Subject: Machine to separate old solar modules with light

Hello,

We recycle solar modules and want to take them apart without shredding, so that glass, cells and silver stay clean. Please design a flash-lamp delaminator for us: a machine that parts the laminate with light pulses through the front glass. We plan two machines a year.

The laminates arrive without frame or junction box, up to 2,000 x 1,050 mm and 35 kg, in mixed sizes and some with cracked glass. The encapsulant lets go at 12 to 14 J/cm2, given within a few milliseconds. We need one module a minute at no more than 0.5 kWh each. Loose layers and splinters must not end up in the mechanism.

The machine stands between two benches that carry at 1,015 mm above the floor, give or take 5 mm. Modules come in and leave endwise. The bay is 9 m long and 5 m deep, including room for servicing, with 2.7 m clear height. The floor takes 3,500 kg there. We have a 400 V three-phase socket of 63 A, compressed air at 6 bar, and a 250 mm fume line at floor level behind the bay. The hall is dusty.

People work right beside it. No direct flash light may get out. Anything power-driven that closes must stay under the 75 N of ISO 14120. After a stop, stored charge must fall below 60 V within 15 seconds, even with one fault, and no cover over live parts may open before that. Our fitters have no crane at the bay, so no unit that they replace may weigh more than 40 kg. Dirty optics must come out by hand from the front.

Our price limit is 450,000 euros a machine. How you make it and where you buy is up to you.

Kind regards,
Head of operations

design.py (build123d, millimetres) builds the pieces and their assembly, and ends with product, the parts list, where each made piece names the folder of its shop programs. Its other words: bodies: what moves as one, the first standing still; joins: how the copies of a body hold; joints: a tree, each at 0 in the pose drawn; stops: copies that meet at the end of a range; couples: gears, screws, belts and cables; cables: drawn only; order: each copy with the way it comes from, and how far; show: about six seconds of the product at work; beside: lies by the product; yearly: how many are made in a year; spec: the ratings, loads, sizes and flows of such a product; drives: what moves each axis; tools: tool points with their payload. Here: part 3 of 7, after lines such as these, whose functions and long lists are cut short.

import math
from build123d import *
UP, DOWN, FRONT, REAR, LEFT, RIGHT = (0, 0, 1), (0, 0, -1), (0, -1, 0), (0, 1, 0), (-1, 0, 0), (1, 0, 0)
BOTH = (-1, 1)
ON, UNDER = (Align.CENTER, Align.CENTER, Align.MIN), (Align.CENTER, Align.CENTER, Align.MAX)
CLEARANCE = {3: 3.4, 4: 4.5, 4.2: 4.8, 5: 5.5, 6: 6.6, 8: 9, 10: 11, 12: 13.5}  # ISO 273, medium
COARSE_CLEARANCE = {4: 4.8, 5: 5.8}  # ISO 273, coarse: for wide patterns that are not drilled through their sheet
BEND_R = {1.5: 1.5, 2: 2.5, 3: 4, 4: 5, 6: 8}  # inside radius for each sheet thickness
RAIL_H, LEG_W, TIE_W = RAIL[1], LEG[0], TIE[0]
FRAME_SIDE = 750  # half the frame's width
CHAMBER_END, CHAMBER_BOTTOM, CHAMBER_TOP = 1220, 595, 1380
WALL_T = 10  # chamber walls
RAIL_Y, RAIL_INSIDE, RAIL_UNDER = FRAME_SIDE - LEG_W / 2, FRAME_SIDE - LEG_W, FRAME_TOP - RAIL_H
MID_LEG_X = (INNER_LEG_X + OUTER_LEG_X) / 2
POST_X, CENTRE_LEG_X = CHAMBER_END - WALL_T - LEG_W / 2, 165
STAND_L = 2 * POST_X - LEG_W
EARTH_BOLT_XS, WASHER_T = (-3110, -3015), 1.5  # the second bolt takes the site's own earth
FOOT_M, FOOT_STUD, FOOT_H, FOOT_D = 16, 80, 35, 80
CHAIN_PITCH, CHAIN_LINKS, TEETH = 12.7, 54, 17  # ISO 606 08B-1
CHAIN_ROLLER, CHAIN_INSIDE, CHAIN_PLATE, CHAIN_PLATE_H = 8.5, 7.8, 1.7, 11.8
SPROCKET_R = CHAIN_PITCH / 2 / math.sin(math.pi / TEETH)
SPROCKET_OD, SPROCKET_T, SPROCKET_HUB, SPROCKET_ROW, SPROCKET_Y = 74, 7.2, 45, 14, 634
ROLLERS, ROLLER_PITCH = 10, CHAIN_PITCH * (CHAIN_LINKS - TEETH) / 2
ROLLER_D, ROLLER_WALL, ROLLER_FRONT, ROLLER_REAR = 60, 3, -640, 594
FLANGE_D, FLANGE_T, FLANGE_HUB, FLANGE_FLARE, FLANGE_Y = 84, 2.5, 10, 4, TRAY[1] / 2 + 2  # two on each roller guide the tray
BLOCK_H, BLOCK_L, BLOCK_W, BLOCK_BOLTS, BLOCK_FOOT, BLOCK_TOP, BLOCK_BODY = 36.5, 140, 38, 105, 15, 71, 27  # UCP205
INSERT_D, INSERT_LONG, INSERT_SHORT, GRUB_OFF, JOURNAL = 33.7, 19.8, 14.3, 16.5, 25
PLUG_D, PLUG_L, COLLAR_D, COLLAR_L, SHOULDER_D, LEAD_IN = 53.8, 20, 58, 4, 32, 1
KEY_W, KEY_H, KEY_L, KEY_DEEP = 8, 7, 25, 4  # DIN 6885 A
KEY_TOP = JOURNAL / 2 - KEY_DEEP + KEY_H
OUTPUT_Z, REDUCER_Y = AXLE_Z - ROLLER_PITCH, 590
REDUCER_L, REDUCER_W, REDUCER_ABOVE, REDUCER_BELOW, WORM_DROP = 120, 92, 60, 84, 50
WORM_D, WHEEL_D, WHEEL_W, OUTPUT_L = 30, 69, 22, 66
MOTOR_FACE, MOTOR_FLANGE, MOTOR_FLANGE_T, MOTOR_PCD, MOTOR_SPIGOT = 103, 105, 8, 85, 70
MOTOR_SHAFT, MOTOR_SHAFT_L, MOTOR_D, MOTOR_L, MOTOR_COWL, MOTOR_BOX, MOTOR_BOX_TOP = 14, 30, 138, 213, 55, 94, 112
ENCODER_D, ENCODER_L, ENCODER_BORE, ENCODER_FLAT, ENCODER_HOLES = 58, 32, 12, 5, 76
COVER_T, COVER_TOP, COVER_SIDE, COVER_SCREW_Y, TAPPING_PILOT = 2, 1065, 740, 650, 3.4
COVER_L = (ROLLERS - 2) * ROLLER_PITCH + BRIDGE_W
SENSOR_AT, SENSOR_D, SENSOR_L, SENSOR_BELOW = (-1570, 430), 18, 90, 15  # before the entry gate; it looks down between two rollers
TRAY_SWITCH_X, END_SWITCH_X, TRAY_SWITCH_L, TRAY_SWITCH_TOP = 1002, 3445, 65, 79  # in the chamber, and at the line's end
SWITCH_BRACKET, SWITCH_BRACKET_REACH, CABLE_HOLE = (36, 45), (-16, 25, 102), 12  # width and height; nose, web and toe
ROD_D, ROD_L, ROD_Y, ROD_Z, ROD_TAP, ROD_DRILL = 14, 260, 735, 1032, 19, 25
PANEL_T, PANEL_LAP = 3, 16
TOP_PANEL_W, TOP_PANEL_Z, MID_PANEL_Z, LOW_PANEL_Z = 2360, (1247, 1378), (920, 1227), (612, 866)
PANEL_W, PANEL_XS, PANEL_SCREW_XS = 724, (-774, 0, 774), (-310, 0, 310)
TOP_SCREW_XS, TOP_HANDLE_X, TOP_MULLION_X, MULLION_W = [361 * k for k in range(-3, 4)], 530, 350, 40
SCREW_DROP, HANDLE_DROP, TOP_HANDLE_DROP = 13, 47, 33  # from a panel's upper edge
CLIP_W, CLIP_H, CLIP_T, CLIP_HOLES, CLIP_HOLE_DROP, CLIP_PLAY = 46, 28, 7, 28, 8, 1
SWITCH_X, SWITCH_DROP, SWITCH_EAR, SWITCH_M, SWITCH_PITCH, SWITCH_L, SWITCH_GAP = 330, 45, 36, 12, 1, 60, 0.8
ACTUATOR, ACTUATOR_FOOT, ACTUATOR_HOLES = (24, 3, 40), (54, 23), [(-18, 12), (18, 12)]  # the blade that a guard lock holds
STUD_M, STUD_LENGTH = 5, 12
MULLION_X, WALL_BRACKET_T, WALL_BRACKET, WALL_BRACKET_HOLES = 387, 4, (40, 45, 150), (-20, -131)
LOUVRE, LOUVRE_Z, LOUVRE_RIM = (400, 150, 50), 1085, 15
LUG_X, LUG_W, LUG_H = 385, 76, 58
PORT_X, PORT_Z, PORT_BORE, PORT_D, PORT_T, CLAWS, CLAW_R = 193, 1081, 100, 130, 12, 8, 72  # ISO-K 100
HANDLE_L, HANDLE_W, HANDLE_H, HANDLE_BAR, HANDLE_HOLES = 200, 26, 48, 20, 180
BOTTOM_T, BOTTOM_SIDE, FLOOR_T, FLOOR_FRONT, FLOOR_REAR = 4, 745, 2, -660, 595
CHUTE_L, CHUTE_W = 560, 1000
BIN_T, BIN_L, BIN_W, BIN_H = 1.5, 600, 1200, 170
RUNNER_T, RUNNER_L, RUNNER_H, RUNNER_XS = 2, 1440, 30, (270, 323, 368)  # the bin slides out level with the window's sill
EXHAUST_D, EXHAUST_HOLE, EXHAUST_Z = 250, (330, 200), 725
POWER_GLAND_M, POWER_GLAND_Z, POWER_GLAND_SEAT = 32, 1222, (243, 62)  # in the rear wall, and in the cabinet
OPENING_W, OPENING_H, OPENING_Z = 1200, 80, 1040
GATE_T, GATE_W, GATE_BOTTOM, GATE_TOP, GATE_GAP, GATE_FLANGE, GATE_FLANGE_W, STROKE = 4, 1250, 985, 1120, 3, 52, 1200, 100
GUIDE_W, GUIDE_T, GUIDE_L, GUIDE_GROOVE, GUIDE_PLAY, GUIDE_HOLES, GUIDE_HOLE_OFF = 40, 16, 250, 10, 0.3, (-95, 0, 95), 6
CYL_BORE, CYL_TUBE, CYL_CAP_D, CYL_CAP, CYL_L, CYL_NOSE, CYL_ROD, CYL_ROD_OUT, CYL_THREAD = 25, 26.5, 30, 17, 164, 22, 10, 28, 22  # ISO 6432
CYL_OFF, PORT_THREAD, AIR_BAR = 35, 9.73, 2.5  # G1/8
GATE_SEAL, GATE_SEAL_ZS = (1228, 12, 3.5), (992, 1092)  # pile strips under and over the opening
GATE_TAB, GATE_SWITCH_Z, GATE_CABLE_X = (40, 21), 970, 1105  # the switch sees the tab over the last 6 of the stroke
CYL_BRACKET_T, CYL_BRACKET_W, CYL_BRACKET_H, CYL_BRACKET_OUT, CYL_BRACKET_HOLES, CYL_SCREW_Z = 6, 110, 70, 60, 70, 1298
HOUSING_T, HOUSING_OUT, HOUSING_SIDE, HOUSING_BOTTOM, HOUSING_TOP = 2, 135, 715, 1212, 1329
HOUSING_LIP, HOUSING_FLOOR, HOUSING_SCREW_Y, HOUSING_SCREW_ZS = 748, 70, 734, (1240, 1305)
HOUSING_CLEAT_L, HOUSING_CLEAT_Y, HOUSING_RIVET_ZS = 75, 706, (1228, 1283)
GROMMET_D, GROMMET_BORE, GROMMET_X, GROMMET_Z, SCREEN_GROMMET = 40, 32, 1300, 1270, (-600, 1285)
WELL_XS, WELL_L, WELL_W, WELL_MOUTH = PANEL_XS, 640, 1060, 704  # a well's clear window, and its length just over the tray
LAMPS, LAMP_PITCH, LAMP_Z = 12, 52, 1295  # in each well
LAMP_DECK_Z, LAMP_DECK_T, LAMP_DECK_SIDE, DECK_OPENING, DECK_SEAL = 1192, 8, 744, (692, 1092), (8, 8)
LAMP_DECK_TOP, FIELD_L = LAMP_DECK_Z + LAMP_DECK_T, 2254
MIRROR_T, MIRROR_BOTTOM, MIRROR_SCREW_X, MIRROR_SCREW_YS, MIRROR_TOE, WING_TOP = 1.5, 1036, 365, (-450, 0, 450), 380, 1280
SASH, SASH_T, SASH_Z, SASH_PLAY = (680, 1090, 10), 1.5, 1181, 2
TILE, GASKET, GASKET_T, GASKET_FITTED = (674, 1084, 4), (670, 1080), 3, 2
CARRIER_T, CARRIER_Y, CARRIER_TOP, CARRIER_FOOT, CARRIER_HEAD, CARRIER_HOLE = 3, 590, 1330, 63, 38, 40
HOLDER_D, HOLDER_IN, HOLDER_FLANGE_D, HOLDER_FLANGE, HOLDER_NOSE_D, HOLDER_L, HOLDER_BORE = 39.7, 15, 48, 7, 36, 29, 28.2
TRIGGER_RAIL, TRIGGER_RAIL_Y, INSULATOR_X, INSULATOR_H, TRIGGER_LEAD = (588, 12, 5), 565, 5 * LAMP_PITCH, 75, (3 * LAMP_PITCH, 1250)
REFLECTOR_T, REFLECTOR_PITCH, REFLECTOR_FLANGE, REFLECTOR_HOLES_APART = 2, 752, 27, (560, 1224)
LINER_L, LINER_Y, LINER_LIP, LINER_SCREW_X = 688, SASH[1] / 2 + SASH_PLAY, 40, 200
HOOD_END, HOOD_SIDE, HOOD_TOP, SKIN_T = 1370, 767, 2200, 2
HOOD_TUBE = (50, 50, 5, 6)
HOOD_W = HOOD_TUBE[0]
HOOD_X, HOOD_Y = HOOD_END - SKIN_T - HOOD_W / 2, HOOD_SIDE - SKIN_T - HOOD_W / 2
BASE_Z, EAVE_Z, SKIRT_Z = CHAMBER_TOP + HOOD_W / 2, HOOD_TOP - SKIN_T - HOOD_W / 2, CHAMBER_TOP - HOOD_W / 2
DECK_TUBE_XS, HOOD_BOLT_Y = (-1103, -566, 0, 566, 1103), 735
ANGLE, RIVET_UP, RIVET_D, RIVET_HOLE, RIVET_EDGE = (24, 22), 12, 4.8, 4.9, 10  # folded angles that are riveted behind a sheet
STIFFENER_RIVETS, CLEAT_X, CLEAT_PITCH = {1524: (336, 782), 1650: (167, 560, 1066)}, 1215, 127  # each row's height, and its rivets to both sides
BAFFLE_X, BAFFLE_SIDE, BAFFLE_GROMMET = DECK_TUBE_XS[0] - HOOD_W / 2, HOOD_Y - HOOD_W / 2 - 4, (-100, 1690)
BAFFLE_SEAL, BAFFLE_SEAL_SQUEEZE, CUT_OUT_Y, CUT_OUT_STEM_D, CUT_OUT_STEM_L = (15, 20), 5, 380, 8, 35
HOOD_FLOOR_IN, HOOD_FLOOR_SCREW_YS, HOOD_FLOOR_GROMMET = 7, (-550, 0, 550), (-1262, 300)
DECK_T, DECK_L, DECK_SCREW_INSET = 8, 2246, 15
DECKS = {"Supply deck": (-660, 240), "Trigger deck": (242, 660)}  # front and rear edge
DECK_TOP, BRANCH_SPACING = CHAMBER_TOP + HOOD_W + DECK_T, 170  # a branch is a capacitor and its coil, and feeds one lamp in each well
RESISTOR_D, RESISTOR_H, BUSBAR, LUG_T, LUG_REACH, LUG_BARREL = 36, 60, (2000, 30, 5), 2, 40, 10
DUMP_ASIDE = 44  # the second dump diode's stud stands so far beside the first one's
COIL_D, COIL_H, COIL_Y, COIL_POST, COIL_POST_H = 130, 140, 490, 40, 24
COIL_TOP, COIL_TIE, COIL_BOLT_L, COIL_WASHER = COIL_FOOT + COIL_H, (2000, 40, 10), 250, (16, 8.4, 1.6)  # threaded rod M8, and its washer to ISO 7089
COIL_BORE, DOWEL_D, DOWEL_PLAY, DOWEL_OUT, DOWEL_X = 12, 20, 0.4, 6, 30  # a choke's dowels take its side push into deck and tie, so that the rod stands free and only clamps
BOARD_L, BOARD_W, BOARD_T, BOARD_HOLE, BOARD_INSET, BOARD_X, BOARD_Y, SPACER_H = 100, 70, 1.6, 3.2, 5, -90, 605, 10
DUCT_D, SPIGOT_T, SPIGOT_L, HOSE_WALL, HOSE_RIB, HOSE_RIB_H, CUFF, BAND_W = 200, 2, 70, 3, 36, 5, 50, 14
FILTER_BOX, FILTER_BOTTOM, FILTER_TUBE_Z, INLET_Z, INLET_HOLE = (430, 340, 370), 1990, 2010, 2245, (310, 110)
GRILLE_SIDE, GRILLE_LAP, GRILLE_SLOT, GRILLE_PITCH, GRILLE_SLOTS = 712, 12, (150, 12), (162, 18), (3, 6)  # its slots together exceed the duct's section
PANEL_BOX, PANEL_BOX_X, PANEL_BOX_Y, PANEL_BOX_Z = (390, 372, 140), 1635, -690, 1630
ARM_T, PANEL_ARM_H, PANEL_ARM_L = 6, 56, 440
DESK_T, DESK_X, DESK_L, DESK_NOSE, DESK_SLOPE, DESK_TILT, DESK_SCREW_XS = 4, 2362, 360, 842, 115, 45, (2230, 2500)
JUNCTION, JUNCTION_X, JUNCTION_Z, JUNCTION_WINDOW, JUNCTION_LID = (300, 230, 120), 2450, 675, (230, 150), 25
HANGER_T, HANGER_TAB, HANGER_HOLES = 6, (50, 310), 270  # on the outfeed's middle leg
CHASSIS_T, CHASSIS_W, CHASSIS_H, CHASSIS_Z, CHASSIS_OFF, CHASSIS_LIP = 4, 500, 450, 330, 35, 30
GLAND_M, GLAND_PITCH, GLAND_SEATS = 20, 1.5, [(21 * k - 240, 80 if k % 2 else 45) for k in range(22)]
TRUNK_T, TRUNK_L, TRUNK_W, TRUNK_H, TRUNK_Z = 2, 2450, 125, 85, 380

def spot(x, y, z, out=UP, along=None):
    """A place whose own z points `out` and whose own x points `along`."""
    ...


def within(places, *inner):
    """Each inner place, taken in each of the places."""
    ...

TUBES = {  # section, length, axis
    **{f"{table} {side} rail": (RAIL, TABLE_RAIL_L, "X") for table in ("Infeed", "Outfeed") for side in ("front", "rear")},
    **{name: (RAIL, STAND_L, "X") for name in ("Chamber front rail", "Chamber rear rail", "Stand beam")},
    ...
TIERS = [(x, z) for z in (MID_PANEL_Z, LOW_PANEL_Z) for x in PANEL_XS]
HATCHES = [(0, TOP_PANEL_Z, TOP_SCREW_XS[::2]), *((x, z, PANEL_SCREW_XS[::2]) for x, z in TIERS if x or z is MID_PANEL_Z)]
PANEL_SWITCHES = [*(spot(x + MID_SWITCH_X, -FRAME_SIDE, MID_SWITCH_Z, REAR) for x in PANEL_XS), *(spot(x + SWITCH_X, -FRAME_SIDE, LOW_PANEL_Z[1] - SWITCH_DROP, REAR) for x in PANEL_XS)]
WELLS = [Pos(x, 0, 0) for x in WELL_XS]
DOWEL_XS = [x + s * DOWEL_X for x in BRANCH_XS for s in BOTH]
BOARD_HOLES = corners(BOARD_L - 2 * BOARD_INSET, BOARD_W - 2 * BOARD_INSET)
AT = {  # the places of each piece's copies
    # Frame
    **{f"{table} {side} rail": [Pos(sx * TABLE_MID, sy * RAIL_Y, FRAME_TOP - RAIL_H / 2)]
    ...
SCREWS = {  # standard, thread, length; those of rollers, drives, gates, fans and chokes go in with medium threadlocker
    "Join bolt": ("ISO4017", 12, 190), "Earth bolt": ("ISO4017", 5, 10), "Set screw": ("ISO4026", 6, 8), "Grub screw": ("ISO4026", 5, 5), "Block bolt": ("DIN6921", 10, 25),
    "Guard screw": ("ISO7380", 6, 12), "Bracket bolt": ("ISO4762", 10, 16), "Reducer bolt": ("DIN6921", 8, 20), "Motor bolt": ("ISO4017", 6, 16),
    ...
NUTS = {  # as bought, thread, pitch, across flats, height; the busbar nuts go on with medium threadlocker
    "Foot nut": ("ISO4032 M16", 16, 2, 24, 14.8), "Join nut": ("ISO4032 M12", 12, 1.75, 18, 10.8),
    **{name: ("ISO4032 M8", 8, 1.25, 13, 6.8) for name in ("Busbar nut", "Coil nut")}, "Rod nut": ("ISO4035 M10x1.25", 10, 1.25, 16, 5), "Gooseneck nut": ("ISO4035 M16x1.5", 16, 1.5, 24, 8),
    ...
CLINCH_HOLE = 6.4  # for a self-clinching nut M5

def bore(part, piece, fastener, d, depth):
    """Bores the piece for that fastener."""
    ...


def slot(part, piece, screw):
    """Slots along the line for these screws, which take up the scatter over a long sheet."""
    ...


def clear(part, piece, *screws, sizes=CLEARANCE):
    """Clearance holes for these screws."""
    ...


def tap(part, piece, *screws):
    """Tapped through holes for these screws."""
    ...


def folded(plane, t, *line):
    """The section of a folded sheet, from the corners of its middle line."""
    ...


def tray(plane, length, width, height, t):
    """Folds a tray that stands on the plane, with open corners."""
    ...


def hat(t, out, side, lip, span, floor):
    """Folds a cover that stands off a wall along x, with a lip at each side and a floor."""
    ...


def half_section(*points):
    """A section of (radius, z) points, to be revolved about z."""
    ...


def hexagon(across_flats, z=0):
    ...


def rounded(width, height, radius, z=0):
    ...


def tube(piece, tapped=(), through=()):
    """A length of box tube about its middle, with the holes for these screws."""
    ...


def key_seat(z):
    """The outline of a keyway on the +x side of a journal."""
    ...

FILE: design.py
def table_cover(piece, sensor, d):
    with BuildPart() as cover:
        extrude(rounded(COVER_L, 2 * COVER_SIDE, 3), COVER_T)
        bore(cover, piece, sensor, d + 0.5, COVER_T)
        clear(cover, piece, "Cover screw")
    return cover.part


def make_infeed_cover():
    return table_cover("Infeed cover", "Light barrier", SENSOR_D)


def make_outfeed_cover():
    return table_cover("Outfeed cover", "End barrier", SWITCH_M)


def make_guard_rod():
    with BuildPart() as rod:
        Cylinder(ROD_D / 2, ROD_L, align=ON)
        revolve(half_section((0, 0), (4, 0), (4, ROD_TAP), (3.4, ROD_TAP), (3.4, ROD_DRILL - 2), (0, ROD_DRILL)), Axis.Z, mode=Mode.SUBTRACT)  # M8
    return rod.part


# ---------------------------------------------------------------- Chamber

def make_bottom_sheet():
    with BuildPart() as sheet:
        extrude(rounded(STAND_L - 4, 2 * BOTTOM_SIDE, 5), BOTTOM_T)
        clear(sheet, "Bottom sheet", "Bottom screw")
    return sheet.part


def make_floor_plate():
    t = FLOOR_T
    with BuildPart() as floor:
        with BuildSketch():
            with Locations((0, (FLOOR_FRONT + FLOOR_REAR) / 2)):
                RectangleRounded(STAND_L - 4, FLOOR_REAR - FLOOR_FRONT, 5)
            RectangleRounded(CHUTE_L, CHUTE_W, 30, mode=Mode.SUBTRACT)  # the fume is drawn down here, and drops its dust into the bin
            with Locations(*((s * x, 0) for s in BOTH for x in (TRAY_SWITCH_X, GATE_CABLE_X))):
                Circle(CABLE_HOLE / 2, mode=Mode.SUBTRACT)
        extrude(amount=t)
        clear(floor, "Floor plate", "Floor screw", "Switch bracket screw")
    return floor.part


def make_particle_bin():
    t, side = BIN_T, (BIN_L - BIN_T) / 2
    with BuildPart() as trough:
        extrude(folded(Plane.XZ, t, (-side, BIN_H), (-side, t / 2), (side, t / 2), (side, BIN_H)), BIN_W / 2, both=True)
    return trough.part


def make_bin_end():
    with BuildPart() as plate:
        with BuildSketch(Plane.XZ):
            RectangleRounded(BIN_L, BIN_H, BEND_R[BIN_T] + BIN_T, align=(Align.CENTER, Align.MIN))
            with Locations((0, BIN_H - 40)):  # hand hole
                SlotOverall(120, 30, mode=Mode.SUBTRACT)
        extrude(amount=BIN_T)
    return plate.part


def make_bin_runner():
    t, (nose, web, toe) = RUNNER_T, RUNNER_XS
    with BuildPart() as runner:
        extrude(folded(Plane.XZ, t, (nose, RUNNER_H - t / 2), (web, RUNNER_H - t / 2), (web, t / 2), (toe, t / 2)), RUNNER_L / 2, both=True)
        clear(runner, "Bin runner", "Bottom screw")
    return runner.part


def wall_outline():
    with BuildSketch(Plane.XZ) as outline:
        with Locations((0, CHAMBER_BOTTOM)):
            Rectangle(2 * CHAMBER_END, CHAMBER_TOP - CHAMBER_BOTTOM, align=(Align.CENTER, Align.MIN))
            with GridLocations(2 * LUG_X, 1, 2, 1):
                RectangleRounded(LUG_W, 2 * LUG_H, 4)
    return outline.sketch

def wall_windows(tiers, ears=()):
    """A window behind each panel or hatch; an ear in its corner takes a low panel's switch."""
    top_from, top_to, reach = TOP_PANEL_Z[0] + PANEL_LAP, TOP_PANEL_Z[1] - SCREW_DROP - 12, STAND_L / 2 - PANEL_LAP
    with BuildSketch(Plane.XZ) as windows:
        for x, (low, high) in tiers:
            with Locations((x, (low + high - SCREW_DROP) / 2)):
                RectangleRounded(PANEL_W - 2 * PANEL_LAP, high - low - SCREW_DROP - 2 * PANEL_LAP, 10)
        for ear in ears:
            with Locations((ear.position.X - SWITCH_EAR / 2, ear.position.Z - SWITCH_EAR / 2)):
                RectangleRounded(SWITCH_EAR + 10, SWITCH_EAR + 10, 6, align=Align.MIN, mode=Mode.SUBTRACT)
        with Locations((0, (top_from + top_to) / 2)):
            RectangleRounded(2 * reach, top_to - top_from, 10)
            with GridLocations(2 * TOP_MULLION_X, 1, 2, 1):
                Rectangle(MULLION_W, top_to - top_from, mode=Mode.SUBTRACT)
    return windows.sketch


def make_front_wall():
    with BuildPart() as wall:
        extrude(wall_outline(), WALL_T)
        extrude(wall_windows(TIERS, PANEL_SWITCHES[len(PANEL_XS):]), WALL_T, mode=Mode.SUBTRACT)
        bore(wall, "Front wall", "Panel switch", SWITCH_M, WALL_T)
        clear(wall, "Front wall", "Wall screw", "Wall bracket screw")
        tap(wall, "Front wall", "Thumb screw", "Clip screw", "Guard lock screw")
    return wall.part


def make_rear_wall():
    with BuildPart() as wall:
        extrude(wall_outline(), -WALL_T)
        extrude(wall_windows([(x, z) for x, z, screws in HATCHES[1:]]), -WALL_T, mode=Mode.SUBTRACT)
        with BuildSketch(Plane.XZ):  # to the filter case
            with Locations((0, EXHAUST_Z)):
                RectangleRounded(*EXHAUST_HOLE, 10)
        extrude(amount=-WALL_T, mode=Mode.SUBTRACT)
        bore(wall, "Rear wall", "Wall gland", GLAND_M, WALL_T)
        bore(wall, "Rear wall", "Power gland", POWER_GLAND_M, WALL_T)
        clear(wall, "Rear wall", "Wall screw", "Wall bracket screw")
        tap(wall, "Rear wall", "Filter case screw", "Regulator screw", "Hatch screw", "Guard lock screw")
    return wall.part


def make_wall_bracket():  # bears under the lamp deck's edge, or under the rail
    t, (width, reach, height) = WALL_BRACKET_T, WALL_BRACKET
    with BuildPart() as bracket:
        extrude(folded(Plane.YZ, t, (reach, -t / 2), (t / 2, -t / 2), (t / 2, -height)), width / 2, both=True)
        tap(bracket, "Wall bracket", "Wall bracket screw")
    return bracket.part


def make_end_wall():
    with BuildPart() as wall:
        with BuildSketch(Plane.YZ):
            with Locations((0, CHAMBER_BOTTOM)):
                Rectangle(2 * FRAME_SIDE, CHAMBER_TOP - CHAMBER_BOTTOM, align=(Align.CENTER, Align.MIN))
            with Locations((0, OPENING_Z)):
                RectangleRounded(OPENING_W, OPENING_H, 5, mode=Mode.SUBTRACT)
        extrude(amount=-WALL_T)
        bore(wall, "End wall", "Switch nut", SWITCH_M, WALL_T)
        clear(wall, "End wall", "End wall screw", "Join bolt")
        tap(wall, "End wall", "Guide screw", "Cylinder bolt", "Valve screw", "Housing screw", "Rod stud")
    return wall.part


def panel_outline(width, span):
    with BuildSketch(Plane.XZ) as outline:
        RectangleRounded(width, span[1] - span[0], 3, align=(Align.CENTER, Align.MIN))
    return outline.sketch


def stud_holes(part, piece):
    """Holes for the flush studs that hold a guard lock's actuator."""
    bore(part, piece, "Actuator nut", STUD_M, ACTUATOR[1] + PANEL_T)


def wall_panel(piece, width, span, screws=("Thumb screw", "Handle screw")):
    with BuildPart() as panel:
        extrude(panel_outline(width, span), PANEL_T)
        clear(panel, piece, *screws)
    return panel.part


def long_panel(piece, fixing, *screws):
    """A panel over the whole lamp field, which a guard lock holds."""
    with BuildPart() as panel:
        add(wall_panel(piece, TOP_PANEL_W, TOP_PANEL_Z, screws))
        slot(panel, piece, fixing)
        stud_holes(panel, piece)
    return panel.part


def make_top_panel():
    return long_panel("Top panel", "Thumb screw", "Handle screw")


def make_side_panel():
    return wall_panel("Side panel", PANEL_W, MID_PANEL_Z)


def make_low_panel():
    return wall_panel("Low panel", PANEL_W, LOW_PANEL_Z)


def make_lamp_hatch():
    return long_panel("Lamp hatch", "Hatch screw")


def make_chain_hatch():
    with BuildPart() as hatch:
        add(wall_panel("Chain hatch", PANEL_W, MID_PANEL_Z, ["Hatch screw", "Louvre screw"]))
        with BuildSketch(Plane.XZ):  # the exhaust fan draws its air in here
            with Locations((0, LOUVRE_Z - MID_PANEL_Z[0])):
                RectangleRounded(LOUVRE[0] - 2 * LOUVRE_RIM, LOUVRE[1] - 2 * LOUVRE_RIM, 5)
        extrude(amount=PANEL_T, mode=Mode.SUBTRACT)
    return hatch.part


def make_drive_hatch():
    return wall_panel("Drive hatch", PANEL_W, LOW_PANEL_Z, ["Hatch screw"])


def make_port_panel():
    with BuildPart() as panel:
        add(wall_panel("Port panel", PANEL_W, MID_PANEL_Z))
        bore(panel, "Port panel", "Blank flange", PORT_BORE, PANEL_T)
        bore(panel, "Port panel", "Claw nut", CLINCH_HOLE, PANEL_T)
    return panel.part


def make_panel_clip():
    with BuildPart() as clip:
        Box(CLIP_W, CLIP_H, CLIP_T, align=ON)
        Box(CLIP_W, CLIP_H / 2, PANEL_T + CLIP_PLAY, align=(Align.CENTER, Align.MIN, Align.MIN), mode=Mode.SUBTRACT)  # the panel stands in here, and tilts out
        clear(clip, "Panel clip", "Clip screw")
    return clip.part


# ---------------------------------------------------------------- Gates

def make_gate():
    t, height = GATE_T, GATE_TOP - GATE_BOTTOM
    with BuildPart() as gate:
        extrude(folded(Plane.XZ, t, (t / 2, -height), (t / 2, -t / 2), (GATE_FLANGE, -t / 2)), GATE_FLANGE_W / 2, both=True)
        with BuildSketch(Plane.YZ):  # the ends run in the guides
            with Locations((0, -height)):
                RectangleRounded(GATE_W, height - 5 * t, 3, align=(Align.CENTER, Align.MIN))
                RectangleRounded(GATE_TAB[0], 2 * GATE_TAB[1], 3)
        extrude(amount=t)
        with Locations((CYL_OFF - GATE_GAP, 0, 0)):
            Hole(CLEARANCE[CYL_ROD] / 2, t)
    return gate.part


def make_gate_guide():
    with BuildPart() as guide:
        Box(GUIDE_L, GUIDE_W, GUIDE_T, align=ON)
        with Locations((0, -GUIDE_W / 2, GATE_GAP - GUIDE_PLAY)):
            Box(GUIDE_L, 2 * GUIDE_GROOVE, GATE_T + 2 * GUIDE_PLAY, align=ON, mode=Mode.SUBTRACT)
        clear(guide, "Gate guide", "Guide screw")
    return guide.part


def make_cylinder_bracket():
    t = CYL_BRACKET_T
    with BuildPart() as bracket:
        extrude(folded(Plane.XZ, t, (t / 2, CYL_BRACKET_H), (t / 2, -t / 2), (CYL_BRACKET_OUT, -t / 2)), CYL_BRACKET_W / 2, both=True)
        with Locations((CYL_OFF, 0, 0)):
            Hole((CYL_NOSE + 0.5) / 2, t)
        clear(bracket, "Cylinder bracket", "Cylinder bolt")
    return bracket.part


def gate_housing(piece):
    with BuildPart() as housing:
        hat(HOUSING_T, HOUSING_OUT, HOUSING_SIDE, HOUSING_LIP, (HOUSING_BOTTOM, HOUSING_TOP), HOUSING_FLOOR)
        bore(housing, piece, "Grommet", GROMMET_D, HOUSING_T)
        bore(housing, piece, "Housing rivet", RIVET_HOLE, HOUSING_T)
        clear(housing, piece, "Housing screw", sizes=COARSE_CLEARANCE)
    return housing.part


def riveted_angle(piece, rivet, length):
    """An angle on a sheet's inner face: x runs along it, and z away from the sheet."""
    t = SKIN_T
    with BuildPart() as angle:
        extrude(folded(Plane.YZ, t, (ANGLE[0], t / 2), (t / 2, t / 2), (t / 2, ANGLE[1])), length / 2, both=True)
        bore(angle, piece, rivet, RIVET_HOLE, 2 * t)
    return angle.part


def make_housing_cleat():  # stiffens a corner of the housing
    return riveted_angle("Housing cleat", "Housing rivet", HOUSING_CLEAT_L)


def make_entry_housing():
    return gate_housing("Entry housing")


def make_exit_housing():
    with BuildPart() as housing:
        add(gate_housing("Exit housing"))
        bore(housing, "Exit housing", "Gooseneck nut", NUTS["Gooseneck nut"][1] + 0.5, HOUSING_T)
    return housing.part


# ---------------------------------------------------------------- Lamp field

def make_lamp_deck():
    with BuildPart() as deck:
        with BuildSketch():
            RectangleRounded(2 * (CHAMBER_END - WALL_T - 5), 2 * LAMP_DECK_SIDE, 5)
            with GridLocations(2 * POST_X, 2 * RAIL_Y, 2, 2):  # round the posts
                RectangleRounded(LEG_W + 6, LEG_W + 6, 5, mode=Mode.SUBTRACT)
            with Locations(*WELLS):
                RectangleRounded(*DECK_OPENING, 3, mode=Mode.SUBTRACT)
        extrude(amount=LAMP_DECK_T)
        clear(deck, "Lamp deck", "Lamp deck screw")
        tap(deck, "Lamp deck", "Carrier screw", "Mirror screw", "Liner screw")
        bore(deck, "Lamp deck", "Rail insulator", STUD_M, LAMP_DECK_T)
    return deck.part


def make_window_rail():  # carries a sash on its ledge, and flares down to the tray as the well's end
    t = MIRROR_T
    web, ledge = (SASH[0] + t) / 2 + SASH_PLAY, SASH_Z - LAMP_DECK_TOP - t / 2
    with BuildPart() as rail:
        section = folded(Plane.XZ, t, (MIRROR_TOE, t / 2), (web, t / 2), (web, ledge), (WELL_L / 2, ledge), (WELL_MOUTH / 2, MIRROR_BOTTOM - LAMP_DECK_TOP))
        extrude(section, SASH[1] / 2 - SASH_PLAY, both=True)
        clear(rail, "Window rail", "Mirror screw")
    return rail.part


def make_wing_mirror():  # the well's end above the window; the cooling air passes over it at the lamps' height
    t = MIRROR_T
    with BuildPart() as wing:
        extrude(folded(Plane.XZ, t, (MIRROR_TOE, t / 2), ((WELL_L + t) / 2, t / 2), ((WELL_L + t) / 2, WING_TOP - LAMP_DECK_TOP - t)), CARRIER_Y - 2, both=True)
        clear(wing, "Wing mirror", "Mirror screw")
    return wing.part


def make_window_sash():  # a drawer that leaves through the front wall
    with BuildPart() as sash:
        tray(Plane.XY, *SASH, SASH_T)
        extrude(rounded(WELL_L, WELL_W, 10), SASH_T, mode=Mode.SUBTRACT)
    return sash.part


def make_window_gasket():  # the tile floats on it, held down by its weight and the cooling air's pressure
    with BuildPart() as gasket:
        with BuildSketch():
            RectangleRounded(*GASKET, 5)
            RectangleRounded(WELL_L, WELL_W, 10, mode=Mode.SUBTRACT)
        extrude(amount=GASKET_T)
    return gasket.part


def make_lamp_carrier():
    t, top = CARRIER_T, CARRIER_TOP - LAMP_DECK_TOP - CARRIER_T / 2
    with BuildPart() as carrier:
        extrude(folded(Plane.YZ, t, (CARRIER_FOOT, t / 2), (t / 2, t / 2), (t / 2, top), (CARRIER_HEAD, top)), FIELD_L / 2, both=True)
        with Locations(*within(WELLS, spot(TRIGGER_LEAD[0], t, TRIGGER_LEAD[1] - LAMP_DECK_TOP, REAR))):
            Hole(CABLE_HOLE / 2, t)
        bore(carrier, "Lamp carrier", "Lamp holder", CARRIER_HOLE, GASKET_FITTED + t)
        bore(carrier, "Lamp carrier", "Reflector nut", CLINCH_HOLE, t)
        slot(carrier, "Lamp carrier", "Carrier screw")
    return carrier.part


def make_trigger_rail():  # lies 1 under the bands of the lamps' trigger wires, and its pulse jumps that gap
    with BuildPart() as rail:
        Box(*TRIGGER_RAIL, align=ON)
        clear(rail, "Trigger rail", "Trigger rail screw")
    return rail.part


def holder_outline():
    """The outside of a lamp holder; z = 0 is its flange's inner face."""
    body, flange, nose = HOLDER_D / 2, HOLDER_FLANGE_D / 2, HOLDER_NOSE_D / 2
    return [(body - LEAD_IN, -HOLDER_IN), (body, LEAD_IN - HOLDER_IN), (body, 0), (flange, 0), (flange, HOLDER_FLANGE), (nose, HOLDER_FLANGE),
            (nose, HOLDER_L - LEAD_IN), (nose - LEAD_IN, HOLDER_L)]


def make_lamp_holder():
    socket = HOLDER_BORE / 2
    with BuildPart() as holder:
        revolve(half_section(*holder_outline(), (socket, HOLDER_L), (socket, LEAD_IN - HOLDER_IN), (socket + LEAD_IN, -HOLDER_IN)), Axis.Z)
    return holder.part


def make_holder_washer():  # lets the lamp float, as the carriers grow with heat and the quartz does not
    with BuildPart() as washer:
        Cylinder(HOLDER_FLANGE_D / 2, GASKET_T, align=ON)
        Hole(CARRIER_HOLE / 2)
    return washer.part


def make_reflector():
    t, side = REFLECTOR_T, (REFLECTOR_PITCH - 1 - REFLECTOR_T) / 2
    with BuildPart() as reflector:
        extrude(folded(Plane.XZ, t, (-side, REFLECTOR_FLANGE), (-side, t / 2), (side, t / 2), (side, REFLECTOR_FLANGE)), CARRIER_Y + CARRIER_HEAD, both=True)
        clear(reflector, "Reflector", "Reflector screw", sizes=COARSE_CLEARANCE)
    return reflector.part


def make_liner():  # a well's front or rear mirror; it stops the sash, and comes out through the wall's window
    t = MIRROR_T
    with BuildPart() as liner:
        extrude(folded(Plane.YZ, t, (LINER_LIP, -t / 2), (t / 2, -t / 2), (t / 2, MIRROR_BOTTOM - LAMP_DECK_Z)), LINER_L / 2, both=True)
        clear(liner, "Liner", "Liner screw")
    return liner.part


# ---------------------------------------------------------------- Hood

def make_hood_sill():
    with BuildPart() as sill:
        add(tube("Hood sill", ["Skin screw", "Guard lock screw"], ["Hood bolt"]))
        with Locations(*((s * POST_X, HOOD_BOLT_Y - HOOD_Y, HOOD_W / 2) for s in BOTH)):  # the bolts drop through, and clamp the lower wall only
            Cylinder(9, HOOD_TUBE[2], align=UNDER, mode=Mode.SUBTRACT)
    return sill.part


def make_hood_eave():
    return tube("Hood eave", ["Skin screw", "One-way screw"])


def make_hood_upright():
    return tube("Hood upright", ["Skin screw", "One-way screw"])


def make_screen_upright():
    return tube("Screen upright", ["Arm screw"])


def make_deck_tube():
    with BuildPart() as member:
        add(tube("Deck tube", ["Supply deck screw", "Baffle screw"]))
        with Locations(*within([AT["Deck tube"][0].inverse()], *AT["Supply screw"][-2:])):  # for the thermal cut-out
            Cylinder(SCREWS["Supply screw"][1] / 2, SCREWS["Supply screw"][2], align=UNDER, mode=Mode.SUBTRACT)
    return member.part


def make_end_tube():
    return tube("End tube", ["One-way screw", "Baffle screw"])


def make_hood_cross_tube():
    return tube("Hood cross tube")


def make_roof_tube():  # under the roof's seam
    return tube("Roof tube", ["One-way screw"])


def make_skirt_stub():
    return tube("Skirt stub")


def skin_outline(plane, width):
    with BuildSketch(plane) as outline:
        Rectangle(width, HOOD_TOP - CHAMBER_TOP, align=(Align.CENTER, Align.MIN))
    return outline.sketch


def make_hood_front():
    with BuildPart() as sheet:
        extrude(skin_outline(Plane.XZ, 2 * HOOD_END), SKIN_T)
        bore(sheet, "Hood front", "Hood rivet", RIVET_HOLE, SKIN_T)
        stud_holes(sheet, "Hood front")
        clear(sheet, "Hood front", "Skin screw", "Handle screw")
    return sheet.part


def make_front_stiffener():
    return riveted_angle("Front stiffener", "Hood rivet", 2 * (max(max(xs) for xs in STIFFENER_RIVETS.values()) + RIVET_EDGE))


def make_centre_cleat():  # the sheet hangs on the sill by its cleats while its screws are out
    return riveted_angle("Centre cleat", "Hood rivet", 2 * (CLEAT_PITCH + RIVET_EDGE))


def make_front_cleat():
    return riveted_angle("Front cleat", "Hood rivet", CLEAT_PITCH + 2 * RIVET_EDGE)


def make_hood_back():
    with BuildPart() as sheet:
        extrude(skin_outline(Plane.XZ, 2 * HOOD_END), -SKIN_T)
        stud_holes(sheet, "Hood back")
        clear(sheet, "Hood back", "Skin screw")
    return sheet.part


def make_hood_left_end():
    with BuildPart() as sheet:
        extrude(skin_outline(Plane.YZ, 2 * (HOOD_SIDE - SKIN_T)), -SKIN_T)
        bore(sheet, "Hood left end", "Spigot", DUCT_D - 4 * SPIGOT_T, SKIN_T)
        clear(sheet, "Hood left end", "One-way screw")
    return sheet.part


def make_hood_right_end():
    with BuildPart() as sheet:
        extrude(skin_outline(Plane.YZ, 2 * (HOOD_SIDE - SKIN_T)), SKIN_T)
        with BuildSketch(Plane.YZ):  # air from the filter box
            with Locations((0, (FILTER_TUBE_Z + EAVE_Z) / 2 - CHAMBER_TOP)):
                RectangleRounded(*INLET_HOLE, 10)
        extrude(amount=SKIN_T, mode=Mode.SUBTRACT)
        clear(sheet, "Hood right end", "One-way screw", "Filter box screw", "Arm screw")
    return sheet.part


def roof_half(piece):
    with BuildPart() as sheet:
        Box(HOOD_END - SKIN_T - 1, 2 * (HOOD_SIDE - SKIN_T) - 1, SKIN_T, align=ON)
        clear(sheet, piece, "One-way screw")
    return sheet.part


def make_hood_roof():  # the right half
    return roof_half("Hood roof")


def make_hood_left_roof():  # also screwed down over the baffle
    return roof_half("Hood left roof")


def make_baffle():
    with BuildPart() as sheet:
        with BuildSketch(Plane.YZ):
            with Locations((0, LAMP_DECK_TOP + 1 - CHAMBER_TOP)):
                Rectangle(2 * BAFFLE_SIDE, HOOD_TOP - SKIN_T - LAMP_DECK_TOP - 2, align=(Align.CENTER, Align.MIN))
                RectangleRounded(2 * CARRIER_Y, 2 * (CARRIER_TOP + 4 - LAMP_DECK_TOP), 5, mode=Mode.SUBTRACT)  # the tunnel's mouth
        extrude(amount=-SKIN_T)
        bore(sheet, "Baffle", "Grommet", GROMMET_D, SKIN_T)
        clear(sheet, "Baffle", "Baffle screw", "Supply screw")
    return sheet.part


def make_inlet_grille():  # keeps hands out of the hood when the filter box is off
    with BuildPart() as grille:
        with BuildSketch(Plane.YZ):
            RectangleRounded(2 * GRILLE_SIDE, EAVE_Z - FILTER_TUBE_Z + 2 * GRILLE_LAP, 3)
            with GridLocations(*GRILLE_PITCH, *GRILLE_SLOTS):
                SlotOverall(*GRILLE_SLOT, mode=Mode.SUBTRACT)
        extrude(amount=-SKIN_T)
        clear(grille, "Inlet grille", "Baffle screw")
    return grille.part


def hood_floor(piece):
    """Closes the hood's overhang above a gate."""
    t, leg = SKIN_T, SKIN_T / 2 - HOOD_FLOOR_IN
    with BuildPart() as floor:
        extrude(folded(Plane.XZ, t, (leg, 1 - HOOD_W), (leg, t / 2), (HOOD_X + 15 - CHAMBER_END, t / 2)), HOOD_Y - HOOD_W / 2 - 3, both=True)
        with Locations((CYL_OFF, 0, t)):  # for the cylinder's eye
            Hole(CYL_CAP_D / 2 + 2, t)
        clear(floor, piece, "Baffle screw")
    return floor.part


def make_entry_hood_floor():
    with BuildPart() as floor:
        add(hood_floor("Entry hood floor"))
        bore(floor, "Entry hood floor", "Grommet", GROMMET_D, SKIN_T)
    return floor.part


def make_exit_hood_floor():
    return hood_floor("Exit hood floor")


def make_spigot():  # DN 200
    with BuildPart() as spigot:
        Cylinder(DUCT_D / 2, SPIGOT_L, align=ON)
        Cylinder(DUCT_D / 2 - SPIGOT_T, SPIGOT_L, align=ON, mode=Mode.SUBTRACT)
    return spigot.part


def hood_deck(piece, *tapped):
    front, rear = DECKS[piece]
    with BuildPart() as deck:
        extrude(rounded(DECK_L, rear - front, 10), DECK_T)
        clear(deck, piece, "Supply deck screw")
        tap(deck, piece, *tapped)
    return deck.part


def make_trigger_deck():
    with BuildPart() as deck:
        add(hood_deck("Trigger deck", "Coil bolt", "Board screw", "Supply screw"))
        with Locations(*((x, COIL_Y - sum(DECKS["Trigger deck"]) / 2) for x in DOWEL_XS)):  # for the chokes' dowels
            Cylinder(DOWEL_D / 2, DECK_T, align=ON, mode=Mode.SUBTRACT)
    return deck.part


def make_supply_deck():
    return hood_deck("Supply deck", "Capacitor bolt", "Supply screw", "Earth bolt")


def busbar(*rows):
    """A bar with a hole for each branch, in rows that are shifted along it."""
    with BuildPart() as bar:
        Box(*BUSBAR, align=ON)
        with Locations(*((x, 0) for x in rows)), GridLocations(BRANCH_SPACING, 1, LAMPS, 1):
            Hole(CLEARANCE[8] / 2)
    return bar.part


def make_busbar():
    return busbar(0)


def make_dump_busbar():  # takes two diodes from each capacitor
    return busbar(0, -DUMP_ASIDE)


def make_coil_tie():  # holds the chokes' tops together, which push each other apart at every flash
    with BuildPart() as tie:
        Box(*COIL_TIE, align=ON)
        with GridLocations(BRANCH_SPACING, 1, LAMPS, 1):
            Hole(CLEARANCE[8] / 2)
        with Locations(*((x, 0) for x in DOWEL_XS)):
            Hole(DOWEL_D / 2)
    return tie.part


def make_trigger_board():
    with BuildPart() as board:
        Box(BOARD_L, BOARD_W, BOARD_T, align=ON)
        with Locations(*BOARD_HOLES):
            Hole(BOARD_HOLE / 2)
    return board.part


# ---------------------------------------------------------------- Brackets, mounting plate and trunk

def make_panel_arm():
    t = ARM_T
    with BuildPart() as arm:
        extrude(folded(Plane.XY, t, (t / 2, 5 - HOOD_SIDE - PANEL_BOX_Y), (t / 2, t / 2), (PANEL_ARM_L, t / 2)), PANEL_ARM_H / 2, both=True)
        clear(arm, "Panel arm", "Arm screw", "Panel screw")
    return arm.part


def desk(piece, side):
    """The sloping bracket of a button station and an emergency stop."""
    t, slope = DESK_T, Vector(1, 0).rotate(Axis.Z, DESK_TILT)
    nose = Vector(t / 2 / math.tan(math.radians(DESK_TILT / 2)), -t / 2)
    with BuildPart() as bracket:
        extrude(folded(Plane.YZ, t, (DESK_NOSE - RAIL_Y + 20, -t / 2), nose, nose + slope * (DESK_SLOPE - nose.X)), DESK_L / 2, both=True)
        with BuildSketch():  # round the leg
            with Locations((side * (MID_LEG_X - DESK_X), DESK_NOSE - RAIL_Y)):
                RectangleRounded(LEG_W + 16, LEG_W + 16, 5)
        extrude(amount=-t, mode=Mode.SUBTRACT)
        clear(bracket, piece, "Desk screw")
        tap(bracket, piece, "Station screw")
    return bracket.part


def make_infeed_desk():
    return desk("Infeed desk", -1)


def make_outfeed_desk():
    return desk("Outfeed desk", 1)


def make_box_hanger():
    with BuildPart() as hanger:
        with BuildSketch(Plane.XZ):
            RectangleRounded(*JUNCTION[:2], 8)
            with Locations((MID_LEG_X - JUNCTION_X, 0)):
                RectangleRounded(*HANGER_TAB, 8)
        extrude(amount=HANGER_T)
        clear(hanger, "Box hanger", "Hanger screw", "Junction screw")
    return hanger.part


def make_chassis_plate():
    t = CHASSIS_T
    step, foot = CHASSIS_W / 2 - CHASSIS_LIP, CHASSIS_OFF - t / 2
    with BuildPart() as plate:
        extrude(folded(Plane.XY, t, (-CHASSIS_W / 2, foot), (-step, foot), (-step, t / 2), (step, t / 2), (step, foot), (CHASSIS_W / 2, foot)), CHASSIS_H / 2, both=True)
        tap(plate, "Chassis plate", "Chassis screw", "Unit screw")
    return plate.part


def make_trunk():
    t = TRUNK_T
    with BuildPart() as trunk:
        extrude(folded(Plane.YZ, t, (t / 2, TRUNK_H + 22), (t / 2, t / 2), (TRUNK_W - t / 2, t / 2), (TRUNK_W - t / 2, TRUNK_H)), TRUNK_L / 2, both=True)
        clear(trunk, "Trunk", "Trunk screw")
    return trunk.part


# ---------------------------------------------------------------- Bought: fasteners

HEADS = {  # head diameter or across flats, head height, key
    "ISO4762": {3: (5.5, 3, 2.5), 4: (7, 4, 3), 5: (8.5, 5, 4), 6: (10, 6, 5), 8: (13, 8, 6), 10: (16, 10, 8)},
    "ISO7380": {4: (7.6, 2.2, 2.5), 5: (9.5, 2.75, 3), 6: (10.5, 3.3, 4)},
    "ISO7045": {3: (5.6, 2.4, 0), 4: (8, 3.1, 0)}, "TAPPING": {4.2: (8, 3.5, 0)}, "DIN653": {5: (20, 4, 0), 6: (24, 5, 0)},
    "ISO4017": {5: (8, 3.5, 0), 6: (10, 4, 0), 12: (18, 7.5, 0)}, "DIN6921": {8: (13, 8.1, 0), 10: (15, 9.2, 0)}, "ISO4026": {5: (0, 0, 2.5), 6: (0, 0, 3), 8: (0, 0, 4)},
    "ONEWAY": {4: (7.6, 2.2, 0)}, "ROD": {8: (0, 0, 0)}}


def make_screw(name):
    standard, d, length = SCREWS[name]
    head, height, key = HEADS[standard][d]
    with BuildPart() as screw:
        Cylinder(d / 2, length, align=UNDER)
        chamfer(screw.edges().sort_by(Axis.Z)[0], 0.5)
        if standard in ("ISO4017", "DIN6921"):
            extrude(hexagon(head), height)
        if standard == "DIN6921":
            revolve(half_section((0, 0), (1.11 * d, 0), (1.11 * d, 0.15 * d), (0, 0.5 * d)), Axis.Z)
        if standard in ("ISO4762", "DIN653"):
            Cylinder(head / 2, height, align=ON)
        if standard in ("ISO7380", "ISO7045", "TAPPING", "ONEWAY"):  # a one-way screw's recess is left undrawn
            revolve(half_section((0, 0), (head / 2, 0), (head / 2, 0.3 * height), (0.3 * head, height), (0, height)), Axis.Z)
        if key:
            extrude(hexagon(key, height), -0.5 * (height or d), mode=Mode.SUBTRACT)
        if standard in ("ISO7045", "TAPPING"):
            with Locations((0, 0, height)), PolarLocations(0, 2, angular_range=180):
                Box(0.5 * head, 0.2 * d, 0.6 * height, align=UNDER, mode=Mode.SUBTRACT)
    return screw.part


def make_nut(name):
    bought, d, pitch, across_flats, height = NUTS[name]
    with BuildPart() as nut:
        extrude(hexagon(across_flats), height)
        Hole(d / 2)
    return nut.part


def make_clinch_nut():
    with BuildPart() as nut:
        Cylinder(8.7 / 2, 2, align=ON)
        Cylinder(CLINCH_HOLE / 2, 0.9, align=UNDER)
        Hole(5 / 2)
    return nut.part


def make_flange_nut():
    with BuildPart() as nut:
        extrude(hexagon(8), 5)
        Cylinder(11.8 / 2, 1, align=ON)
        Hole(STUD_M / 2)
    return nut.part


def make_actuator_stud():
    with BuildPart() as stud:
        Cylinder(STUD_M / 2, STUD_LENGTH, align=ON)
        chamfer(stud.edges().sort_by(Axis.Z)[-1], 0.6)
    return stud.part


def make_rivet():  # as set, without its mandrel
    shank, grip = RIVET_D / 2, 2 * SKIN_T
    with BuildPart() as rivet:
        revolve(half_section((1.5, 2), (3.2, 1.6), (5, 0.7), (5, 0), (shank, 0), (shank, -grip), (3.5, -grip), (3.5, -grip - 2), (2.6, -grip - RIVET_D), (1.5, -grip - RIVET_D)), Axis.Z)
    return rivet.part


def sleeve(outside, inside, height):
    with BuildPart() as part:
        Cylinder(outside / 2, height, align=ON)
        Hole(inside / 2)
    return part.part


def make_earth_washer():
    return sleeve(30, 5.3, WASHER_T)


def make_coil_washer():
    return sleeve(*COIL_WASHER)


def make_board_spacer():
    return sleeve(6, BOARD_HOLE, SPACER_H)


def make_key():
    with BuildPart() as key:
        with BuildSketch():
            SlotOverall(KEY_L, KEY_W)
        extrude(amount=KEY_H)
    return key.part


def make_levelling_foot():
    with BuildPart() as foot:
        revolve(half_section((0, -FOOT_H), (FOOT_D / 2, -FOOT_H), (FOOT_D / 2, 5 - FOOT_H), (18, -20), (15, -16), (6, -16), (6, 0), (0, 0)), Axis.Z)
        extrude(hexagon(24), -9)
        Cylinder(FOOT_M / 2, FOOT_STUD, align=ON)
    return foot.part


def make_handle():
    with BuildPart() as handle:
        with BuildSketch(Plane.XZ):
            RectangleRounded(HANDLE_L, 2 * HANDLE_H, 30)
            RectangleRounded(HANDLE_L - 2 * HANDLE_BAR, 2 * HANDLE_H - 1.6 * HANDLE_BAR, 14, mode=Mode.SUBTRACT)
        extrude(amount=HANDLE_W / 2, both=True)
        fillet(handle.edges().filter_by(Axis.Y, reverse=True), 6)
        split(bisect_by=Plane.XY)
        with GridLocations(HANDLE_HOLES, 1, 2, 1):
            Cylinder(3, 13, align=ON, mode=Mode.SUBTRACT)
    return handle.part


def make_blank_flange():
    with BuildPart() as flange:
        revolve(half_section((0, 0), (PORT_D / 2, 0), (PORT_D / 2, PORT_T), (0, PORT_T)), Axis.Z)
    return flange.part


def make_claw():
    rim = PORT_D / 2 - CLAW_R
    with BuildPart() as claw:
        with BuildSketch(Plane.XZ):
            Polygon((rim + 0.3, 0), (10, 0), (10, PORT_T), (6, PORT_T + 5), (rim - 7, PORT_T + 5), (rim - 7, PORT_T), (rim + 0.3, PORT_T), align=None)
        extrude(amount=8, both=True)
        Hole(CLEARANCE[5] / 2)
    return claw.part


def make_gland():
    with BuildPart() as gland:
        extrude(hexagon(25), 7)
        revolve(half_section((0, -9), (GLAND_M / 2, -9), (GLAND_M / 2, 7), (12, 7), (12, 21), (9, 27), (0, 27)), Axis.Z)
        Hole(13 / 2)
    return gland.part


def make_power_gland():
    r = POWER_GLAND_M / 2
    with BuildPart() as gland:
        extrude(hexagon(40), 8)
        revolve(half_section((0, -10), (r, -10), (r, 8), (19, 8), (19, 29), (14, 37), (0, 37)), Axis.Z)
        Hole(21 / 2)
    return gland.part


def strip(*size, align=ON):
    with BuildPart() as seal:
        Box(*size, align=align)
    return seal.part


def make_gate_seal():
    return strip(*GATE_SEAL)


def make_deck_seal():  # the wall squeezes it by a quarter
    return strip(FIELD_L, *DECK_SEAL, align=(Align.CENTER, Align.MIN, Align.CENTER))


def make_baffle_seal():
    return strip(*BAFFLE_SEAL, TUBES["Hood upright"][1] - 2, align=(Align.MIN, Align.CENTER, Align.CENTER))


def make_grommet():  # its inner lip is a cone that leads it in
    hole, bore_r, t = GROMMET_D / 2, GROMMET_BORE / 2, HOUSING_T
    with BuildPart() as grommet:
        revolve(half_section((bore_r, -t - 3), (hole - 0.5, -t - 3), (hole + 2, -t - 0.8), (hole + 2, -t), (hole, -t), (hole, 0), (hole + 4, 0), (hole + 4, 2.2), (bore_r, 2.2)), Axis.Z)
    return grommet.part


# ---------------------------------------------------------------- Bought: bearings, chains and drives

def make_guide_flange():
    hub, flat, rim, t = ROLLER_D / 2, ROLLER_D / 2 + 5, FLANGE_D / 2, FLANGE_T
    with BuildPart() as flange:
        revolve(half_section((hub, 0), (flat, 0), (rim, FLANGE_FLARE), (rim, FLANGE_FLARE + t), (flat, t), (hub + t, t), (hub + t, FLANGE_HUB), (hub, FLANGE_HUB)), Axis.Z)
    return flange.part


def make_pillow_block():
    hub = BLOCK_TOP - BLOCK_H
    with BuildPart() as housing:
        extrude(rounded(BLOCK_L, BLOCK_W, 11), BLOCK_FOOT)
        with BuildSketch(Plane.XZ):
            with Locations((0, BLOCK_H)):
                Circle(hub)
            Polygon((-1.12 * hub, BLOCK_FOOT / 2), (1.12 * hub, BLOCK_FOOT / 2), (hub, BLOCK_H), (-hub, BLOCK_H), align=None)
        extrude(amount=BLOCK_BODY / 2, both=True)
        with Locations(Pos(0, 0, BLOCK_H) * Rot(0, 40, 0)):  # grease nipple
            Cylinder(3, hub + 7, align=ON)
        with Locations(spot(0, 0, BLOCK_H, FRONT)):
            Cylinder(INSERT_D / 2 + 0.05, BLOCK_W, mode=Mode.SUBTRACT)
            Cylinder(22.05, 8.1, mode=Mode.SUBTRACT)  # the balls' track
        with Locations(spot(0, -BLOCK_BODY / 2, BLOCK_H, FRONT), spot(0, BLOCK_BODY / 2, BLOCK_H, REAR)):
            Cylinder(24, 5, align=UNDER, mode=Mode.SUBTRACT)  # the seals lie deep
        with BuildSketch():
            with GridLocations(BLOCK_BOLTS, 1, 2, 1):
                SlotOverall(18, 13)
        extrude(amount=BLOCK_FOOT, mode=Mode.SUBTRACT)
    return housing.part

def make_bearing_insert():  # with one of its two grub screws
    with BuildPart() as insert:
        with Locations((0, 0, -INSERT_SHORT)):
            Cylinder(INSERT_D / 2, INSERT_SHORT + INSERT_LONG, align=ON)
        Cylinder(22, 8)  # the row of balls
        Hole(JOURNAL / 2)
        with Locations(spot(0, 0, GRUB_OFF, REAR)):
            Cylinder(SCREWS["Grub screw"][1] / 2, INSERT_D, align=ON, mode=Mode.SUBTRACT)
    return insert.part


def sprocket(rows):
    """A sprocket with rows of teeth at these heights; a tooth gap, the keyway and the set screw point to +x."""
    seat, half = 0.51 * CHAIN_ROLLER, math.radians(62)
    lip = Vector(SPROCKET_R - seat * math.cos(half), seat * math.sin(half))
    tip = Vector(SPROCKET_OD / 2, 0).rotate(Axis.Z, 180 / TEETH - 1.3)
    with BuildPart() as wheel:
        Cylinder(SPROCKET_HUB / 2, 2 * SPROCKET_ROW + SPROCKET_T)
        with BuildSketch(*(Plane.XY.offset(z) for z in rows)):
            with BuildLine():
                for turn in range(TEETH):
                    points = (Vector(tip.X, -tip.Y), Vector(lip.X, -lip.Y), Vector(SPROCKET_R - seat, 0), lip, tip, Vector(tip.X, -tip.Y).rotate(Axis.Z, 360 / TEETH))
                    a, b, floor, c, d, e = (p.rotate(Axis.Z, 360 * turn / TEETH) for p in points)
                    Line(a, b)
                    ThreePointArc(b, floor, c)
                    Polyline(c, d, e)
            make_face()
        extrude(amount=SPROCKET_T / 2, both=True)
        Hole(JOURNAL / 2)
        Box(KEY_TOP + 0.3, KEY_W, 4 * SPROCKET_ROW, align=(Align.MIN, Align.CENTER, Align.CENTER), mode=Mode.SUBTRACT)
        with Locations(spot(0, 0, 0, RIGHT)):
            Cylinder(3, SPROCKET_HUB, align=ON, mode=Mode.SUBTRACT)
    return wheel.part


def make_sprocket():
    return sprocket((-SPROCKET_ROW, SPROCKET_ROW))


def make_drive_sprocket():
    return sprocket((SPROCKET_ROW,))


def chain(phase):
    """A loop round two sprockets, at the origin and on +x; its first pin lies `phase` pitches past the top of the first."""
    half, run = CHAIN_LINKS / 2, ROLLER_PITCH / CHAIN_PITCH
    pins = []
    for k in range(CHAIN_LINKS):
        lower, s = divmod(k + phase, half)
        pin = Vector(min(s, run) * CHAIN_PITCH, 0) + Vector(0, SPROCKET_R).rotate(Axis.Z, -max(s - run, 0) * 360 / TEETH)
        pins.append(Vector(ROLLER_PITCH, 0) - pin if lower else pin)
    links = [Pos((a + b) / 2) * Rot(0, 0, math.degrees(math.atan2(b.Y - a.Y, b.X - a.X))) for a, b in zip(pins, pins[1:] + pins[:1])]
    with BuildPart() as loop:
        with BuildSketch():
            with Locations(*pins):
                Circle(CHAIN_ROLLER / 2)
        extrude(amount=CHAIN_INSIDE / 2, both=True)
        for outer in (0, 1):
            with BuildSketch(mode=Mode.PRIVATE) as plate:  # its round ends are drawn chamfered
                Rectangle(CHAIN_PITCH + CHAIN_PLATE_H - outer, CHAIN_PLATE_H - outer)
                chamfer(plate.vertices(), 0.3 * (CHAIN_PLATE_H - outer))
            sides = [Pos(0, 0, s * (CHAIN_INSIDE / 2 + (outer + 0.5) * CHAIN_PLATE)) for s in BOTH]
            extrude([place * plate.face() for place in within(links[outer::2], *sides)], CHAIN_PLATE / 2, both=True)
    return loop.part


def make_chain():
    return chain(0)


def make_drive_chain():
    return chain(1 - TEETH / 4 % 1)


def make_reducer_housing():
    middle, worm = spot(0, -REDUCER_W / 2, 0, REAR), spot(0, -REDUCER_W / 2, -WORM_DROP, RIGHT)
    with BuildPart() as housing:
        with BuildSketch(Plane.XZ):
            with Locations((0, (REDUCER_ABOVE - REDUCER_BELOW) / 2)):
                RectangleRounded(REDUCER_L, REDUCER_ABOVE + REDUCER_BELOW, 14)
        extrude(amount=REDUCER_W)
        with Locations(worm):  # neck and motor flange
            Cylinder(28, MOTOR_FACE, align=ON)
            with Locations((0, 0, MOTOR_FACE)):
                Cylinder(MOTOR_FLANGE / 2, MOTOR_FLANGE_T, align=UNDER)
                Cylinder(MOTOR_SPIGOT / 2, 3, align=UNDER, mode=Mode.SUBTRACT)
            with Locations((0, 0, -50)):
                Cylinder(WORM_D / 2 + 0.05, MOTOR_FACE + 50, align=ON, mode=Mode.SUBTRACT)
        with Locations(middle):  # the wheel's room
            Cylinder(WHEEL_D / 2 + 3, WHEEL_W + 0.2, mode=Mode.SUBTRACT)
            Cylinder(JOURNAL / 2 + 0.05, REDUCER_W, mode=Mode.SUBTRACT)
        clear(housing, "Reducer housing", "Motor bolt")
        tap(housing, "Reducer housing", "Reducer bolt", "Encoder screw")
    return housing.part


def make_reducer_worm():
    with BuildPart() as worm:
        with Locations((0, 0, 2.6)):
            Cylinder(WORM_D / 2, MOTOR_FACE + 47.3, align=ON)
        Cylinder(MOTOR_SHAFT / 2, MOTOR_SHAFT_L + 2, align=ON, mode=Mode.SUBTRACT)
        Box(5, MOTOR_SHAFT / 2 + 2.3, MOTOR_SHAFT_L + 2, align=(Align.CENTER, Align.MIN, Align.MIN), mode=Mode.SUBTRACT)
    return worm.part


def make_reducer_output():
    with BuildPart() as output:
        with Locations((0, 0, -REDUCER_W)):
            Cylinder(JOURNAL / 2, REDUCER_W + OUTPUT_L, align=ON)
            Cylinder(ENCODER_BORE / 2, ENCODER_L - 6, align=UNDER)
            with Locations((ENCODER_FLAT + 1, 0, 0)):
                Box(2, ENCODER_BORE, ENCODER_L, align=UNDER, mode=Mode.SUBTRACT)
        chamfer(output.edges().sort_by(Axis.Z)[-1], LEAD_IN)
        with Locations((0, 0, -REDUCER_W / 2)):
            Cylinder(WHEEL_D / 2, WHEEL_W)
        extrude(key_seat(SPROCKET_Y - REDUCER_Y), KEY_H, mode=Mode.SUBTRACT)
    return output.part


def make_motor_stator():
    fins_from, fins_to = -37, MOTOR_COWL - MOTOR_L
    with BuildPart() as stator:
        with BuildSketch(Plane.XY.offset(fins_from)):
            Circle(0.44 * MOTOR_D)
            with PolarLocations(0.45 * MOTOR_D, 24):
                Rectangle(0.098 * MOTOR_D, 3)
        extrude(amount=fins_to - fins_from)
        Cylinder(MOTOR_FLANGE / 2, -fins_from, align=UNDER)
        Cylinder(MOTOR_SPIGOT / 2, 2.5, align=ON)
        with Locations((0, MOTOR_BOX_TOP, (fins_from + fins_to) / 2)):  # terminal box
            Box(MOTOR_BOX, MOTOR_BOX_TOP - 0.3 * MOTOR_D, MOTOR_BOX, align=(Align.CENTER, Align.MAX, Align.CENTER))
        with Locations((0, 0, (fins_from + fins_to) / 2)):
            Cylinder(32.5, 70.2, mode=Mode.SUBTRACT)
        Hole(MOTOR_SHAFT / 2 + 0.05)
        with PolarLocations(MOTOR_PCD / 2, 4, 45):
            Cylinder(3, 11, align=UNDER, mode=Mode.SUBTRACT)
    return stator.part
